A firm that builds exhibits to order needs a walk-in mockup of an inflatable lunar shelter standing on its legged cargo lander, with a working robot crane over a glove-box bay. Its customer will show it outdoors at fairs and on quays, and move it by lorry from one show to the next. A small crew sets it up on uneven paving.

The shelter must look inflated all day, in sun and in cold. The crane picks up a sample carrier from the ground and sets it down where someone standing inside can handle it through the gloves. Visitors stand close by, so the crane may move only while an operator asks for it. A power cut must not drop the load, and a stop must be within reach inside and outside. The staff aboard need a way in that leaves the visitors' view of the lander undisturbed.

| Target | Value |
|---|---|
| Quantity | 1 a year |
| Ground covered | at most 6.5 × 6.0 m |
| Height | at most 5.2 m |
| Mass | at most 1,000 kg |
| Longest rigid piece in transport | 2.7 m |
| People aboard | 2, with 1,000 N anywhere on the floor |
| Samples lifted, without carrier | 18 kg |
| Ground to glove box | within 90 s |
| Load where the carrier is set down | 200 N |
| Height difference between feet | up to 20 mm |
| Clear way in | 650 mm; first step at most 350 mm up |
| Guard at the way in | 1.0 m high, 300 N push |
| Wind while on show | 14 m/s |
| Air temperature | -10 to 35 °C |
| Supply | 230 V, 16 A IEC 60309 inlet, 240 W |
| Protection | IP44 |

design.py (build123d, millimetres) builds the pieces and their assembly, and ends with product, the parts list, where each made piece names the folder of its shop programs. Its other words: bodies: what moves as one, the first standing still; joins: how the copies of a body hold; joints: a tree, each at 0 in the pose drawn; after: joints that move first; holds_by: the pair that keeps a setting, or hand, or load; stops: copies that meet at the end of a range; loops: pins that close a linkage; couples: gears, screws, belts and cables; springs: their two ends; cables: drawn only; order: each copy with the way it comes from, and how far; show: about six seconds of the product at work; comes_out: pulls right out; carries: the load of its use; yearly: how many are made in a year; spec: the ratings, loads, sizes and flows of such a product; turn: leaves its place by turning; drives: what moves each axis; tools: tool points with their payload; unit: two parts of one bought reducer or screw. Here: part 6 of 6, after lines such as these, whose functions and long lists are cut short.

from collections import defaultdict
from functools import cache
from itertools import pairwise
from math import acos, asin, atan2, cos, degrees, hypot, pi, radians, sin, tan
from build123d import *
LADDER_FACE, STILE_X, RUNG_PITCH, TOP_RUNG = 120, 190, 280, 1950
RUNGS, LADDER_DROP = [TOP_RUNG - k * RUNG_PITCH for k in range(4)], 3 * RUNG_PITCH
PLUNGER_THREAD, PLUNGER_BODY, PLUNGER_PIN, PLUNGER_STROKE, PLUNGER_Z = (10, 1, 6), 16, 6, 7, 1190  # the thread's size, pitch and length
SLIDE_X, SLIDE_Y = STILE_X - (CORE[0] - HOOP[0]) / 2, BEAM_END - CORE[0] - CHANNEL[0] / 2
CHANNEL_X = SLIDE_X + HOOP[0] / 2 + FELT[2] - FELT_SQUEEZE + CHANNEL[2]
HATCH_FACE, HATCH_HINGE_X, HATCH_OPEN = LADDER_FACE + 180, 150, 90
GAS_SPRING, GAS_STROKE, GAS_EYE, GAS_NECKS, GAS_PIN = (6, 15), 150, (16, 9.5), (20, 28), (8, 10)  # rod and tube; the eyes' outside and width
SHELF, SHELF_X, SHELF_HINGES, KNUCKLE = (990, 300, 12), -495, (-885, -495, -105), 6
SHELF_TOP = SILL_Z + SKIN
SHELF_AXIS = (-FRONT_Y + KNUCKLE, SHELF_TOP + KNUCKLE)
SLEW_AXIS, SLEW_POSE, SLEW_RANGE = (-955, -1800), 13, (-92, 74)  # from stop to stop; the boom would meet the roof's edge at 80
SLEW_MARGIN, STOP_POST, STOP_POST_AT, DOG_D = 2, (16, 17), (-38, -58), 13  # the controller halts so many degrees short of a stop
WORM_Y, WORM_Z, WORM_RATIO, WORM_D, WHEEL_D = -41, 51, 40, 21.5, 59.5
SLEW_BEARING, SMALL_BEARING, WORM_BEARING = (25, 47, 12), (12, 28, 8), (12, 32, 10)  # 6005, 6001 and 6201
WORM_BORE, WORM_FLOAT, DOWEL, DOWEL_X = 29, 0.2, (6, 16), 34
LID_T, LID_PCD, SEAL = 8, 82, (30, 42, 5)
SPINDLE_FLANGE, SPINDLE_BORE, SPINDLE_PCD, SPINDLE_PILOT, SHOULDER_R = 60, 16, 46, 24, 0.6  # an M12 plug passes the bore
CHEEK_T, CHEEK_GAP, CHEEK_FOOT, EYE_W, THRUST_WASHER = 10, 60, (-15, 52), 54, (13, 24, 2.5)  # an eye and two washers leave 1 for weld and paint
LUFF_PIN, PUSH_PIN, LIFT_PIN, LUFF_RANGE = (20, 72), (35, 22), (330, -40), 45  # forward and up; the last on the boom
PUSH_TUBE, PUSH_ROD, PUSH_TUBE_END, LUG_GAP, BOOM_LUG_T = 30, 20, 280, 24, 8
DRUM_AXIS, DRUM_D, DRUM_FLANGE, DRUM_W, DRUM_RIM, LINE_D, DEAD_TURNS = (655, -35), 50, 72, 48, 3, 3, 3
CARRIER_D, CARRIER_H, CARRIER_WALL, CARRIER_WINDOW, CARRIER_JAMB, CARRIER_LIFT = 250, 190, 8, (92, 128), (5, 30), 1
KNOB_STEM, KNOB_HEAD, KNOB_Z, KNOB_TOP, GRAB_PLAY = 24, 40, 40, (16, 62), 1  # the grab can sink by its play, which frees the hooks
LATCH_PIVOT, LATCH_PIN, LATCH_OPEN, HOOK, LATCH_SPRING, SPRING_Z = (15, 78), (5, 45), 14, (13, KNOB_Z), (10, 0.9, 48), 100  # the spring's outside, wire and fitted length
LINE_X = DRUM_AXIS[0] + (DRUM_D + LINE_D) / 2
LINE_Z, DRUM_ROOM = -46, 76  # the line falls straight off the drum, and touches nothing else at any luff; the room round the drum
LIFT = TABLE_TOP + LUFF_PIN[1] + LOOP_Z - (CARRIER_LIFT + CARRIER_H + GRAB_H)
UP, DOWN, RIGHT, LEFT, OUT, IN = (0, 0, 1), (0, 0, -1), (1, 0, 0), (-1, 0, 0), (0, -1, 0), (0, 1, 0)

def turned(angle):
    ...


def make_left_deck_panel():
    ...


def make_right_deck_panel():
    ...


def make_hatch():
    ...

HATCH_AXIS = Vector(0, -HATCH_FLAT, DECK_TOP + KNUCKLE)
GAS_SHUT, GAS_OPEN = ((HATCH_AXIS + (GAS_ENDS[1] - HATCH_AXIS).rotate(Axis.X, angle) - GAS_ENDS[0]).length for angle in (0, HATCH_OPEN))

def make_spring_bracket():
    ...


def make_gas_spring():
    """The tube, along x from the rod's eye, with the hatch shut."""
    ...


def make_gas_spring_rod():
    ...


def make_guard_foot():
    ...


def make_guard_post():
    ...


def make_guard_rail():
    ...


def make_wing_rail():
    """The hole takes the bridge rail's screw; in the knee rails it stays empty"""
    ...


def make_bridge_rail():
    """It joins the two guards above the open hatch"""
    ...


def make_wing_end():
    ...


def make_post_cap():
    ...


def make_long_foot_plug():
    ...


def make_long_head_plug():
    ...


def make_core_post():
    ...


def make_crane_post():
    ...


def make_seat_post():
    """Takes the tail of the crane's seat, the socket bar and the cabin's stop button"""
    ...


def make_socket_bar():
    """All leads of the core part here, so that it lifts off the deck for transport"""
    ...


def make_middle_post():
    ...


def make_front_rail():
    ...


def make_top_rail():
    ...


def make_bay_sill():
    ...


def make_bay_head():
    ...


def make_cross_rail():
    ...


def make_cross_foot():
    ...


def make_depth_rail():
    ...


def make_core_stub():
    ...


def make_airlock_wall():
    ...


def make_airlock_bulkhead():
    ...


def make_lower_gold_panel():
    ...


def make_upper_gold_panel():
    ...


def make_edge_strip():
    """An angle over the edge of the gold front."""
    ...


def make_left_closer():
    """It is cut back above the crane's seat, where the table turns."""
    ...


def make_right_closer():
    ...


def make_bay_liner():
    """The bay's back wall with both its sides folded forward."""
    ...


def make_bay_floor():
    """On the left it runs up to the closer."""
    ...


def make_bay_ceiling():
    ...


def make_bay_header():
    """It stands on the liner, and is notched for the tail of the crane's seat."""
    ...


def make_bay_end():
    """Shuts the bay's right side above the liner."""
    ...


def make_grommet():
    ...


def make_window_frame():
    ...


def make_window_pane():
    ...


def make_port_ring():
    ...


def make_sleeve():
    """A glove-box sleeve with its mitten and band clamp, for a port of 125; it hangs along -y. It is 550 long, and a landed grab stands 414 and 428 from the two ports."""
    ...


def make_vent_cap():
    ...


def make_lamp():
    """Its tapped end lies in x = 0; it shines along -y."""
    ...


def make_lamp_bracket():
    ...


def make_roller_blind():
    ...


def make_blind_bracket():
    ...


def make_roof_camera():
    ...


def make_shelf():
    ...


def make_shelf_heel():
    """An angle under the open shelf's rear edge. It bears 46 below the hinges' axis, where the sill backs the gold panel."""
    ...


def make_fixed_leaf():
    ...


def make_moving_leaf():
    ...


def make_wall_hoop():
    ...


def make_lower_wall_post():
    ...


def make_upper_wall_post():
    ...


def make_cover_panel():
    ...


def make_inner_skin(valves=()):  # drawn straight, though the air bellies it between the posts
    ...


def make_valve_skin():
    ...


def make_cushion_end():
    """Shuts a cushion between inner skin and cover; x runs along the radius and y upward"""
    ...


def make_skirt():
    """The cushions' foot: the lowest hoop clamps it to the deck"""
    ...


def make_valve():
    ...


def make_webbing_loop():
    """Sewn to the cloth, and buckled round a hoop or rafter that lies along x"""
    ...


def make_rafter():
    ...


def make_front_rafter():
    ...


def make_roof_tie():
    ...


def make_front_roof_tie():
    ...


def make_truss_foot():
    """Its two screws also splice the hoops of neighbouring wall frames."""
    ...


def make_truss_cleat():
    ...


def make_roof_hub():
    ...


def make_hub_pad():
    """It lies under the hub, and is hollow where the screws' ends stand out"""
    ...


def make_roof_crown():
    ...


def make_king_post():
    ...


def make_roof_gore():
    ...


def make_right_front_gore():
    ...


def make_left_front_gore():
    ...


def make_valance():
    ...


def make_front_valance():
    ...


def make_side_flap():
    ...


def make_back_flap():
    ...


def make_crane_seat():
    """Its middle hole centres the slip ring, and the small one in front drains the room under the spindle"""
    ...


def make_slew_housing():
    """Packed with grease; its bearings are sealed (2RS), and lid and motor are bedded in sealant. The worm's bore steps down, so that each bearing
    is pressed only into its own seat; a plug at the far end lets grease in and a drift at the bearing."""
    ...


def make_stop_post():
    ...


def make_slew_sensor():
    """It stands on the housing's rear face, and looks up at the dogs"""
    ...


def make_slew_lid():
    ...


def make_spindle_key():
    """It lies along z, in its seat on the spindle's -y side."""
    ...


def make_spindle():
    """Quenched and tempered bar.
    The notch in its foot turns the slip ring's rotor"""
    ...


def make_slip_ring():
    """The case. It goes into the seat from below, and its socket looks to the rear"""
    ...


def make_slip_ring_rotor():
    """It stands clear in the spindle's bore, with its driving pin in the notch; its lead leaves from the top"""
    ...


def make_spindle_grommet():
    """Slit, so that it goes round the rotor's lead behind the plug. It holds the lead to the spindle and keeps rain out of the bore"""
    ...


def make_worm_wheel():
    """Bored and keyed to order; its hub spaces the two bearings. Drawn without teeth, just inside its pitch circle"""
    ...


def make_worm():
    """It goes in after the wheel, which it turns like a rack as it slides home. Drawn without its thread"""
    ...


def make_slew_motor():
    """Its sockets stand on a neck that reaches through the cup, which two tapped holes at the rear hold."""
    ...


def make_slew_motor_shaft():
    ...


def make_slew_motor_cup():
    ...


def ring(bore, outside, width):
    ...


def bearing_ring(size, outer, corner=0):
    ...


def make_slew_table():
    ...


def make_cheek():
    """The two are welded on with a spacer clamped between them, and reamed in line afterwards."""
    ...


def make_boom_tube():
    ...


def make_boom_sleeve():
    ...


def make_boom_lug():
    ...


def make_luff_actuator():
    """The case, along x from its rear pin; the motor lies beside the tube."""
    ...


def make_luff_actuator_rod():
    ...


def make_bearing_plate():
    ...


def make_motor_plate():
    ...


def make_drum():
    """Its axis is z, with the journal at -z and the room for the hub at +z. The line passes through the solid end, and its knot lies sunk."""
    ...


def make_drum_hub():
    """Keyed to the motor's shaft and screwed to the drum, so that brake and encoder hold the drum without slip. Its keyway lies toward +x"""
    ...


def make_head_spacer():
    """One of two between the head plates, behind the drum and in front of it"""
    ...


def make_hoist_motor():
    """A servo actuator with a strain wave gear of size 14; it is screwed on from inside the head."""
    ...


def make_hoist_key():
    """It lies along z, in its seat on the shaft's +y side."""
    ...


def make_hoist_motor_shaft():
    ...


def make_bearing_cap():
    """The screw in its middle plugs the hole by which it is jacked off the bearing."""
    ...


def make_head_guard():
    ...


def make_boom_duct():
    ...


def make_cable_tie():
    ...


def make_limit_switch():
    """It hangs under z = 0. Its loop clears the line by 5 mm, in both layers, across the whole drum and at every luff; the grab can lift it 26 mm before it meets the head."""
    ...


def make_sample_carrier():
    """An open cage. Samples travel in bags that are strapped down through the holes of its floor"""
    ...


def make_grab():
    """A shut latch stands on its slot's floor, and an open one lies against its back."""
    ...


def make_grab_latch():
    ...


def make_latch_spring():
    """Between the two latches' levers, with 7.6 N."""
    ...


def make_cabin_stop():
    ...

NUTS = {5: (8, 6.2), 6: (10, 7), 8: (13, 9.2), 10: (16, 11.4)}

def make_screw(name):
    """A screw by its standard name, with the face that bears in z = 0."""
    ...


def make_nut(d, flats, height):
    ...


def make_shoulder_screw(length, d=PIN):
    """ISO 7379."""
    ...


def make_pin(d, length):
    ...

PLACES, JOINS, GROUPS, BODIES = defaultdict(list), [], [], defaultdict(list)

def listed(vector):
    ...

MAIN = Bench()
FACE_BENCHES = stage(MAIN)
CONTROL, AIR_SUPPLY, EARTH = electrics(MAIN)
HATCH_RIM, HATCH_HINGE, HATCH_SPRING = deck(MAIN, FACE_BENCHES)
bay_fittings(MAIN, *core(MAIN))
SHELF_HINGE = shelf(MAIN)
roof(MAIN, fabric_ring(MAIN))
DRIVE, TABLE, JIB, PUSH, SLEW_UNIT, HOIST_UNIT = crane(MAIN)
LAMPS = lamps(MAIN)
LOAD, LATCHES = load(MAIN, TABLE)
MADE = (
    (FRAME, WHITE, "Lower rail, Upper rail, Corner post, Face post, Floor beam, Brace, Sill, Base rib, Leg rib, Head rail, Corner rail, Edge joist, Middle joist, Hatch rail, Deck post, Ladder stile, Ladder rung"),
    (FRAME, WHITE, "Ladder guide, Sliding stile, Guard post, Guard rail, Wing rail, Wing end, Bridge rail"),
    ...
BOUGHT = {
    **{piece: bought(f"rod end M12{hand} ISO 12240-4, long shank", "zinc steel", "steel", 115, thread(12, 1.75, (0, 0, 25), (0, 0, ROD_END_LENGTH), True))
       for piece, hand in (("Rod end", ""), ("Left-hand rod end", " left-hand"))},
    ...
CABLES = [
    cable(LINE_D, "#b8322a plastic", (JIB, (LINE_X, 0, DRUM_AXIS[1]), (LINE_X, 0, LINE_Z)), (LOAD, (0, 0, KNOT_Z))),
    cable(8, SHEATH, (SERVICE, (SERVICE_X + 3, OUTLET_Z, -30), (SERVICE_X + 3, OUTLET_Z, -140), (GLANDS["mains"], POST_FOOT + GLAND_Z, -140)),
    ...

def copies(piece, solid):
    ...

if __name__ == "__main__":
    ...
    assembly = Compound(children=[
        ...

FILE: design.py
        *copies("Long foot plug", make_long_foot_plug()),  # Long foot plug
        *copies("Long head plug", make_long_head_plug()),  # Long head plug
        *copies("Cap screw M8x65", make_screw("ISO4762 M8x65")),  # Cap screw M8x65
        *copies("Left deck panel", make_left_deck_panel()),  # Left deck panel
        *copies("Right deck panel", make_right_deck_panel()),  # Right deck panel
        *copies("Deck screw", make_screw("ISO10642 M6x30")),  # Deck screw
        *copies("Hatch", make_hatch()),  # Hatch
        *copies("Spring bracket", make_spring_bracket()),  # Spring bracket
        *copies("Hatch bolt", make_screw("ISO7380 M5x30")),  # Hatch bolt
        *copies("Gas spring", make_gas_spring()),  # Gas spring
        *copies("Gas spring rod", make_gas_spring_rod()),  # Gas spring rod
        *copies("Spring pin", make_shoulder_screw(*GAS_PIN[::-1])),  # Spring pin
        *copies("Guard foot", make_guard_foot()),  # Guard foot
        *copies("Guard post", make_guard_post()),  # Guard post
        *copies("Guard rail", make_guard_rail()),  # Guard rail
        *copies("Wing rail", make_wing_rail()),  # Wing rail
        *copies("Wing end", make_wing_end()),  # Wing end
        *copies("Bridge rail", make_bridge_rail()),  # Bridge rail
        *copies("Post cap", make_post_cap()),  # Post cap
        *copies("Guard screw", make_screw("ISO7380 M6x40")),  # Guard screw
        *copies("Core post", make_core_post()),  # Core post
        *copies("Cross foot", make_cross_foot()),  # Cross foot
        *copies("Cross rail", make_cross_rail()),  # Cross rail
        *copies("Depth rail", make_depth_rail()),  # Depth rail
        *copies("Seat post", make_seat_post()),  # Seat post
        *copies("Core stub", make_core_stub()),  # Core stub
        *copies("Middle post", make_middle_post()),  # Middle post
        *copies("Front rail", make_front_rail()),  # Front rail
        *copies("Top rail", make_top_rail()),  # Top rail
        *copies("Bay sill", make_bay_sill()),  # Bay sill
        *copies("Bay head", make_bay_head()),  # Bay head
        *copies("Crane post", make_crane_post()),  # Crane post
        *copies("Crane seat", make_crane_seat()),  # Crane seat
        *copies("Socket bar", make_socket_bar()),  # Socket bar
        *copies("Cabin stop button", make_cabin_stop()),  # Cabin stop button
        *copies("Cap screw M6x30", make_screw("ISO4762 M6x30")),  # Cap screw M6x30
        *copies("Airlock wall", make_airlock_wall()),  # Airlock wall
        *copies("Airlock bulkhead", make_airlock_bulkhead()),  # Airlock bulkhead
        *copies("Bay floor", make_bay_floor()),  # Bay floor
        *copies("Bay header", make_bay_header()),  # Bay header
        *copies("Grommet", make_grommet()),  # Grommet
        *copies("Bay liner", make_bay_liner()),  # Bay liner
        *copies("Window frame", make_window_frame()),  # Window frame
        *copies("Window pane", make_window_pane()),  # Window pane
        *copies("Cap screw M5x14", make_screw("ISO4762 M5x14")),  # Cap screw M5x14
        *copies("Port ring", make_port_ring()),  # Port ring
        *copies("Sleeve", make_sleeve()),  # Sleeve
        *copies("Vent cap", make_vent_cap()),  # Vent cap
        *copies("Bay ceiling", make_bay_ceiling()),  # Bay ceiling
        *copies("Bay end", make_bay_end()),  # Bay end
        *copies("Blind bracket", make_blind_bracket()),  # Blind bracket
        *copies("Roller blind", make_roller_blind()),  # Roller blind
        *copies("Long sheet screw", make_screw("TAPPING 4.8x19")),  # Long sheet screw
        *copies("Lower gold panel", make_lower_gold_panel()),  # Lower gold panel
        *copies("Upper gold panel", make_upper_gold_panel()),  # Upper gold panel
        *copies("Edge strip", make_edge_strip()),  # Edge strip
        *copies("Left closer", make_left_closer()),  # Left closer
        *copies("Right closer", make_right_closer()),  # Right closer
        *copies("Shelf", make_shelf()),  # Shelf
        *copies("Shelf heel", make_shelf_heel()),  # Shelf heel
        *copies("Fixed hinge leaf", make_fixed_leaf()),  # Fixed hinge leaf
        *copies("Moving hinge leaf", make_moving_leaf()),  # Moving hinge leaf
        *copies("Shelf bolt", make_screw("ISO7380 M5x30")),  # Shelf bolt
        *copies("Button screw M5x16", make_screw("ISO7380 M5x16")),  # Button screw M5x16
        *copies("Lock nut M5", make_nut(5, *NUTS[5])),  # Lock nut M5
        *copies("Wall hoop", make_wall_hoop()),  # Wall hoop
        *copies("Lower wall post", make_lower_wall_post()),  # Lower wall post
        *copies("Upper wall post", make_upper_wall_post()),  # Upper wall post
        *copies("Cover panel", make_cover_panel()),  # Cover panel
        *copies("Inner skin", make_inner_skin()),  # Inner skin
        *copies("Valve skin", make_valve_skin()),  # Valve skin
        *copies("Cushion end", make_cushion_end()),  # Cushion end
        *copies("Skirt", make_skirt()),  # Skirt
        *copies("Relief valve", make_valve()),  # Relief valve
        *copies("Fill valve", make_valve()),  # Fill valve
        *copies("Webbing loop", make_webbing_loop()),  # Webbing loop
        *copies("Roof hub", make_roof_hub()),  # Roof hub
        *copies("Hub pad", make_hub_pad()),  # Hub pad
        *copies("King post", make_king_post()),  # King post
        *copies("Roof crown", make_roof_crown()),  # Roof crown
        *copies("Rafter", make_rafter()),  # Rafter
        *copies("Front rafter", make_front_rafter()),  # Front rafter
        *copies("Roof tie", make_roof_tie()),  # Roof tie
        *copies("Front roof tie", make_front_roof_tie()),  # Front roof tie
        *copies("Truss foot", make_truss_foot()),  # Truss foot
        *copies("Truss cleat", make_truss_cleat()),  # Truss cleat
        *copies("Cap screw M5x10", make_screw("ISO4762 M5x10")),  # Cap screw M5x10
        *copies("Right front gore", make_right_front_gore()),  # Right front gore
        *copies("Roof gore", make_roof_gore()),  # Roof gore
        *copies("Valance", make_valance()),  # Valance
        *copies("Left front gore", make_left_front_gore()),  # Left front gore
        *copies("Front valance", make_front_valance()),  # Front valance
        *copies("Side flap", make_side_flap()),  # Side flap
        *copies("Back flap", make_back_flap()),  # Back flap
        *copies("Roof camera", make_roof_camera()),  # Roof camera
        *copies("Slew housing", make_slew_housing()),  # Slew housing
        *copies("Dowel", make_pin(*DOWEL)),  # Dowel
        *copies("Grease plug", make_screw("ISO4026 M8x6")),  # Grease plug

        *copies("Stop post", make_stop_post()),  # Stop post
        *copies("Slew sensor", make_slew_sensor()),  # Slew sensor
        *copies("Cap screw M3x25", make_screw("ISO4762 M3x25")),  # Cap screw M3x25
        *copies("Slew bearing outer ring", bearing_ring(SLEW_BEARING, True)),  # Slew bearing outer ring
        *copies("Slew bearing inner ring", bearing_ring(SLEW_BEARING, False, SHOULDER_R)),  # Slew bearing inner ring
        *copies("Small bearing outer ring", bearing_ring(SMALL_BEARING, True)),  # Small bearing outer ring
        *copies("Small bearing inner ring", bearing_ring(SMALL_BEARING, False)),  # Small bearing inner ring
        *copies("Worm bearing outer ring", bearing_ring(WORM_BEARING, True)),  # Worm bearing outer ring
        *copies("Worm bearing inner ring", bearing_ring(WORM_BEARING, False)),  # Worm bearing inner ring
        *copies("Worm", make_worm()),  # Worm
        *copies("Slew motor", make_slew_motor()),  # Slew motor
        *copies("Slew motor shaft", make_slew_motor_shaft()),  # Slew motor shaft
        *copies("Slew motor cup", make_slew_motor_cup()),  # Slew motor cup
        *copies("Cap screw M3x14", make_screw("ISO4762 M3x14")),  # Cap screw M3x14
        *copies("Slew lid", make_slew_lid()),  # Slew lid
        *copies("Slew seal", ring(*SEAL)),  # Slew seal
        *copies("Spindle", make_spindle()),  # Spindle
        *copies("Spindle key", make_spindle_key()),  # Spindle key
        *copies("Slip ring", make_slip_ring()),  # Slip ring
        *copies("Slip ring rotor", make_slip_ring_rotor()),  # Slip ring rotor
        *copies("Spindle grommet", make_spindle_grommet()),  # Spindle grommet
        *copies("Worm wheel", make_worm_wheel()),  # Worm wheel
        *copies("Wheel set screw", make_screw("ISO4026 M6x8")),  # Wheel set screw
        *copies("Cap screw M5x16", make_screw("ISO4762 M5x16")),  # Cap screw M5x16
        *copies("Slew table", make_slew_table()),  # Slew table
        *copies("Cheek", make_cheek()),  # Cheek
        *copies("Slew dog", make_screw("ISO4762 M8x10")),  # Slew dog
        *copies("Thrust washer", ring(*THRUST_WASHER)),  # Thrust washer
        *copies("Luff actuator", make_luff_actuator()),  # Luff actuator
        *copies("Luff actuator rod", make_luff_actuator_rod()),  # Luff actuator rod
        *copies("Cheek pin", make_shoulder_screw(80)),  # Cheek pin
        *copies("Boom tube", make_boom_tube()),  # Boom tube
        *copies("Boom lug", make_boom_lug()),  # Boom lug
        *copies("Boom sleeve", make_boom_sleeve()),  # Boom sleeve
        *copies("Boom duct", make_boom_duct()),  # Boom duct
        *copies("Cable tie", make_cable_tie()),  # Cable tie
        *copies("Motor plate", make_motor_plate()),  # Motor plate
        *copies("Bearing plate", make_bearing_plate()),  # Bearing plate
        *copies("Hoist motor", make_hoist_motor()),  # Hoist motor
        *copies("Hoist motor shaft", make_hoist_motor_shaft()),  # Hoist motor shaft
        *copies("Motor screw", make_screw("ISO10642 M4x14")),  # Motor screw
        *copies("Hoist key", make_hoist_key()),  # Hoist key
        *copies("Drum", make_drum()),  # Drum
        *copies("Drum hub", make_drum_hub()),  # Drum hub
        *copies("Hub screw", make_screw("ISO10642 M4x25")),  # Hub screw
        *copies("Head guard", make_head_guard()),  # Head guard
        *copies("Head spacer", make_head_spacer()),  # Head spacer
        *copies("Washer M5", ring(5.3, 10, 1)),  # Washer M5
        *copies("Cap screw M5x70", make_screw("ISO4762 M5x70")),  # Cap screw M5x70
        *copies("Bearing cap", make_bearing_cap()),  # Bearing cap
        *copies("Cap screw M6x70", make_screw("ISO4762 M6x70")),  # Cap screw M6x70
        *copies("Limit switch", make_limit_switch()),  # Limit switch
        *copies("Cap screw M3x30", make_screw("ISO4762 M3x30")),  # Cap screw M3x30
        *copies("Lug pin", make_shoulder_screw(40)),  # Lug pin
        *copies("Cap screw M8x30", make_screw("ISO4762 M8x30")),  # Cap screw M8x30
        *copies("Lamp bracket", make_lamp_bracket()),  # Lamp bracket
        *copies("Lamp", make_lamp()),  # Lamp
        *copies("Grab", make_grab()),  # Grab
        *copies("Grab latch", make_grab_latch()),  # Grab latch
        *copies("Sample carrier", make_sample_carrier()),  # Sample carrier
        *copies("Latch pin", make_pin(*LATCH_PIN)),  # Latch pin
        *copies("Latch spring", make_latch_spring()),  # Latch spring
    ])


def valve_mouth(piece):
    return listed((PLACES[piece][0] * Pos(0, 0, 30)).position)


# The line winds in two layers, and the controller works out the height layer by layer; the couple takes their mean
FIRST_LAYER, LAYER_TURNS = (DRUM_W - 2 * DRUM_RIM) // LINE_D - DEAD_TURNS, [pi * (DRUM_D + k * LINE_D) for k in (1, 3)]
FULL_LIFT = round(360 * (FIRST_LAYER + (LIFT - FIRST_LAYER * LAYER_TURNS[0]) / LAYER_TURNS[1]))
LINE_PER_DEGREE = LIFT / FULL_LIFT
# The carrier is landed at full luff and full slew, where it stands wholly on the shelf, between the two sleeves.
HEAD_RISE = LINE_X * sin(radians(LUFF_RANGE)) - LINE_Z * (1 - cos(radians(LUFF_RANGE)))
ON_SHELF, RELEASE = (SHELF_TOP + 0.5 - CARRIER_LIFT - HEAD_RISE) / LINE_PER_DEGREE, 100
SLEW_ENDS = [end - SLEW_POSE for end in SLEW_RANGE]
LADDER = MAIN.within(turned(LADDER_FACE) * Pos(0, -SLIDE_Y))
product = {
    "name": "Lunar lander mockup with robot crane, outdoor exhibit",
    "yearly": 1,
    "pieces": {**{piece: {"folder": piece.removeprefix("Bright ").lower().replace(" ", "_"), "material": material, "finish": finish} for material, finish, pieces in MADE for piece in pieces.split(", ")}, **BOUGHT},
    "bodies": {"lander": [], **{body: names for body, names in BODIES.items() if body != "lander"}},
    "joins": JOINS,
    "joints": [
        {"name": "slew", "type": "hinge", "on": "lander", "moves": "table", "at": TABLE.point(0, 0, 0), "axis": list(UP), "range": SLEW_ENDS},
        {"name": "worm", "type": "hinge", "on": "lander", "moves": "worm", "at": DRIVE.point(0, WORM_Y, WORM_Z), "axis": list(RIGHT)},
        {"name": "luff", "type": "hinge", "on": "table", "moves": "boom", "at": JIB.point(0, 0, 0), "axis": JIB.way(OUT), "range": [0, LUFF_RANGE]},
        {"name": "actuator swing", "type": "hinge", "on": "table", "moves": "actuator", "at": PUSH.point(0, 0, 0), "axis": PUSH.way(OUT)},
        {"name": "actuator stroke", "type": "slide", "on": "actuator", "moves": "actuator rod", "at": PUSH.point(PUSH_TUBE_END, 0, 0), "axis": PUSH.way(RIGHT)},
        {"name": "hoist", "type": "hinge", "on": "boom", "moves": "drum", "at": JIB.point(DRUM_AXIS[0], 0, DRUM_AXIS[1]), "axis": JIB.way(OUT), "range": [0, FULL_LIFT]},
        {"name": "line", "type": "cord", "on": "boom", "moves": "grab", "at": JIB.point(LINE_X, 0, LINE_Z), "axis": list(DOWN), "range": [-LIFT - 1, 0]},
        *({"name": name, "type": "hinge", "on": "grab", "moves": name, "at": latch.point(LATCH_PIVOT[0], 0, LATCH_PIVOT[1]), "axis": latch.way(OUT), "range": [0, LATCH_OPEN]} for name, latch in LATCHES.items()),
        {"name": "carrier", "type": "turn-slide", "on": "grab", "moves": "carrier", "at": LOAD.point(0, 0, KNOB_Z), "axis": list(DOWN), "range": {"slide": [0, RELEASE], "turn": [-180, 180]}, "comes_out": True,
         "after": {"hoist": 360, **dict.fromkeys(LATCHES, LATCH_OPEN)}, "holds_by": ["Grab latch-1", "Sample carrier-1"]},
        {"name": "shelf", "type": "hinge", "on": "lander", "moves": "shelf", "at": [SHELF_X, *SHELF_AXIS], "axis": list(LEFT), "range": [0, 90], "holds_by": SHELF_HINGE},
        {"name": "hatch", "type": "hinge", "on": "lander", "moves": "hatch", "at": HATCH_RIM.point(*HATCH_AXIS), "axis": HATCH_RIM.way(RIGHT), "range": [0, HATCH_OPEN], "holds_by": HATCH_HINGE},
        {"name": "gas spring swing", "type": "hinge", "on": "lander", "moves": "gas spring rod", "at": HATCH_SPRING.point(0, 0, 0), "axis": HATCH_RIM.way(RIGHT)},
        {"name": "gas spring stroke", "type": "slide", "on": "gas spring rod", "moves": "gas spring", "at": HATCH_SPRING.point(GAS_SHUT / 2, 0, 0), "axis": HATCH_SPRING.way(RIGHT)},
        {"name": "ladder lock", "type": "slide", "on": "lander", "moves": "plunger", "at": LADDER.point(-CHANNEL_X, 0, PLUNGER_Z), "axis": LADDER.way(LEFT), "range": [0, PLUNGER_STROKE]},
        {"name": "ladder", "type": "slide", "on": "lander", "moves": "ladder", "at": LADDER.point(0, 0, PLUNGER_Z), "axis": list(DOWN), "range": [0, LADDER_DROP], "after": {"ladder lock": PLUNGER_STROKE},
         "holds_by": ["Guide pad-1", "Sliding stile-1"]},
    ],
    "stops": [{"joint": "shelf", "at": 0, "between": ["Shelf heel-1", "Lower gold panel-1"]}, {"joint": "shelf", "at": 90, "between": ["Shelf-1", "Middle post-1"]},
              {"joint": "hatch", "at": 0, "between": ["Hatch-1", "Hatch rail-1"]}, {"joint": "hatch", "at": HATCH_OPEN, "between": ["Gas spring-1", "Gas spring rod-1"]},
              *({"joint": "ladder lock", "at": end, "between": ["Plunger pin-1", "Index plunger-1"]} for end in (0, PLUNGER_STROKE)),
              {"joint": "ladder", "at": 0, "between": ["Sliding stile-1", "Hatch rail-3"]}, {"joint": "ladder", "at": LADDER_DROP, "between": ["Stop bolt-1", "Ladder guide-1"]},
              *({"joint": "slew", "at": end, "between": [f"Slew dog-{k + 1}", "Stop post-1"]} for k, end in enumerate(SLEW_ENDS)),
              *({"joint": name, "at": end, "between": [f"Grab latch-{k + 1}", "Grab-1"]} for k, name in enumerate(LATCHES) for end in (0, LATCH_OPEN))],
    "springs": [{"copy": "Latch spring-1", **{end: [name, latch.point(LATCH_SPRING[2] / 2, 0, SPRING_Z)] for end, (name, latch) in zip(("from", "to"), LATCHES.items())}}],
    "loops": [{"between": ["actuator rod", "boom"], "at": JIB.point(LIFT_PIN[0], 0, LIFT_PIN[1]), "axis": JIB.way(OUT)},
              {"between": ["gas spring", "hatch"], "at": HATCH_SPRING.point(GAS_SHUT, 0, 0), "axis": HATCH_RIM.way(RIGHT)}],
    "couples": [{"follows": "worm", "drive": "slew", "ratio": WORM_RATIO, "between": ["Worm-1", "Worm wheel-1"], "unit": True},
                {"follows": "line", "drive": "hoist", "ratio": -LINE_PER_DEGREE, "drum": "Drum-1"}],
    "drives": [{"joint": "slew", "by": ["Slew motor-1", "Slew motor shaft-1"], "rated": 20, "peak": 40, "speed": 16, "brake": False},
               {"joint": "luff", "by": ["Luff actuator-1", "Luff actuator rod-1"], "rated": 200, "peak": 200, "speed": 4, "brake": False},
               {"joint": "hoist", "by": ["Hoist motor-1", "Hoist motor shaft-1"], "rated": 7.5, "peak": 7.5, "speed": 225, "brake": True}],  # the hoist as its driver's torque limit is set
    "tools": [{"on": "Grab-1", "at": LOAD.point(0, 0, 0), "payload_kg": 18}],  # 20 kg on the line, with grab and carrier
    "cables": CABLES,
    "order": MAIN.steps,
    "show": [{"move": {"hoist": FULL_LIFT - 700}, "seconds": 2.2}, {"move": {"luff": 30}, "seconds": 0.8}, {"move": {"slew": -70}, "seconds": 1},
             {"light": True, "move": {"slew": SLEW_ENDS[1] - SLEW_MARGIN, "luff": LUFF_RANGE}, "seconds": 1.5}, {"move": {"hoist": ON_SHELF}, "seconds": 0.7},
             {"move": dict.fromkeys(LATCHES, LATCH_OPEN), "seconds": 0.3}, {"move": {"hoist": ON_SHELF + RELEASE / LINE_PER_DEGREE, "carrier.slide": RELEASE}, "seconds": 0.6}],
    "carries": [{"on": ["Shelf-1"], "newtons": 200}, {"on": ["Right deck panel-3"], "newtons": 1000}],
    "spec": {"size": [5850, 5240, 4695], "grams": 740000, "volts": 230, "watts": 240, "ip": 44, "use": "outdoor", "celsius": [-10, 35],
             "flows": [{"of": "air", "bar": 0.003, "in": valve_mouth("Fill valve"), "out": valve_mouth("Relief valve"), "bore": 10}]},
}
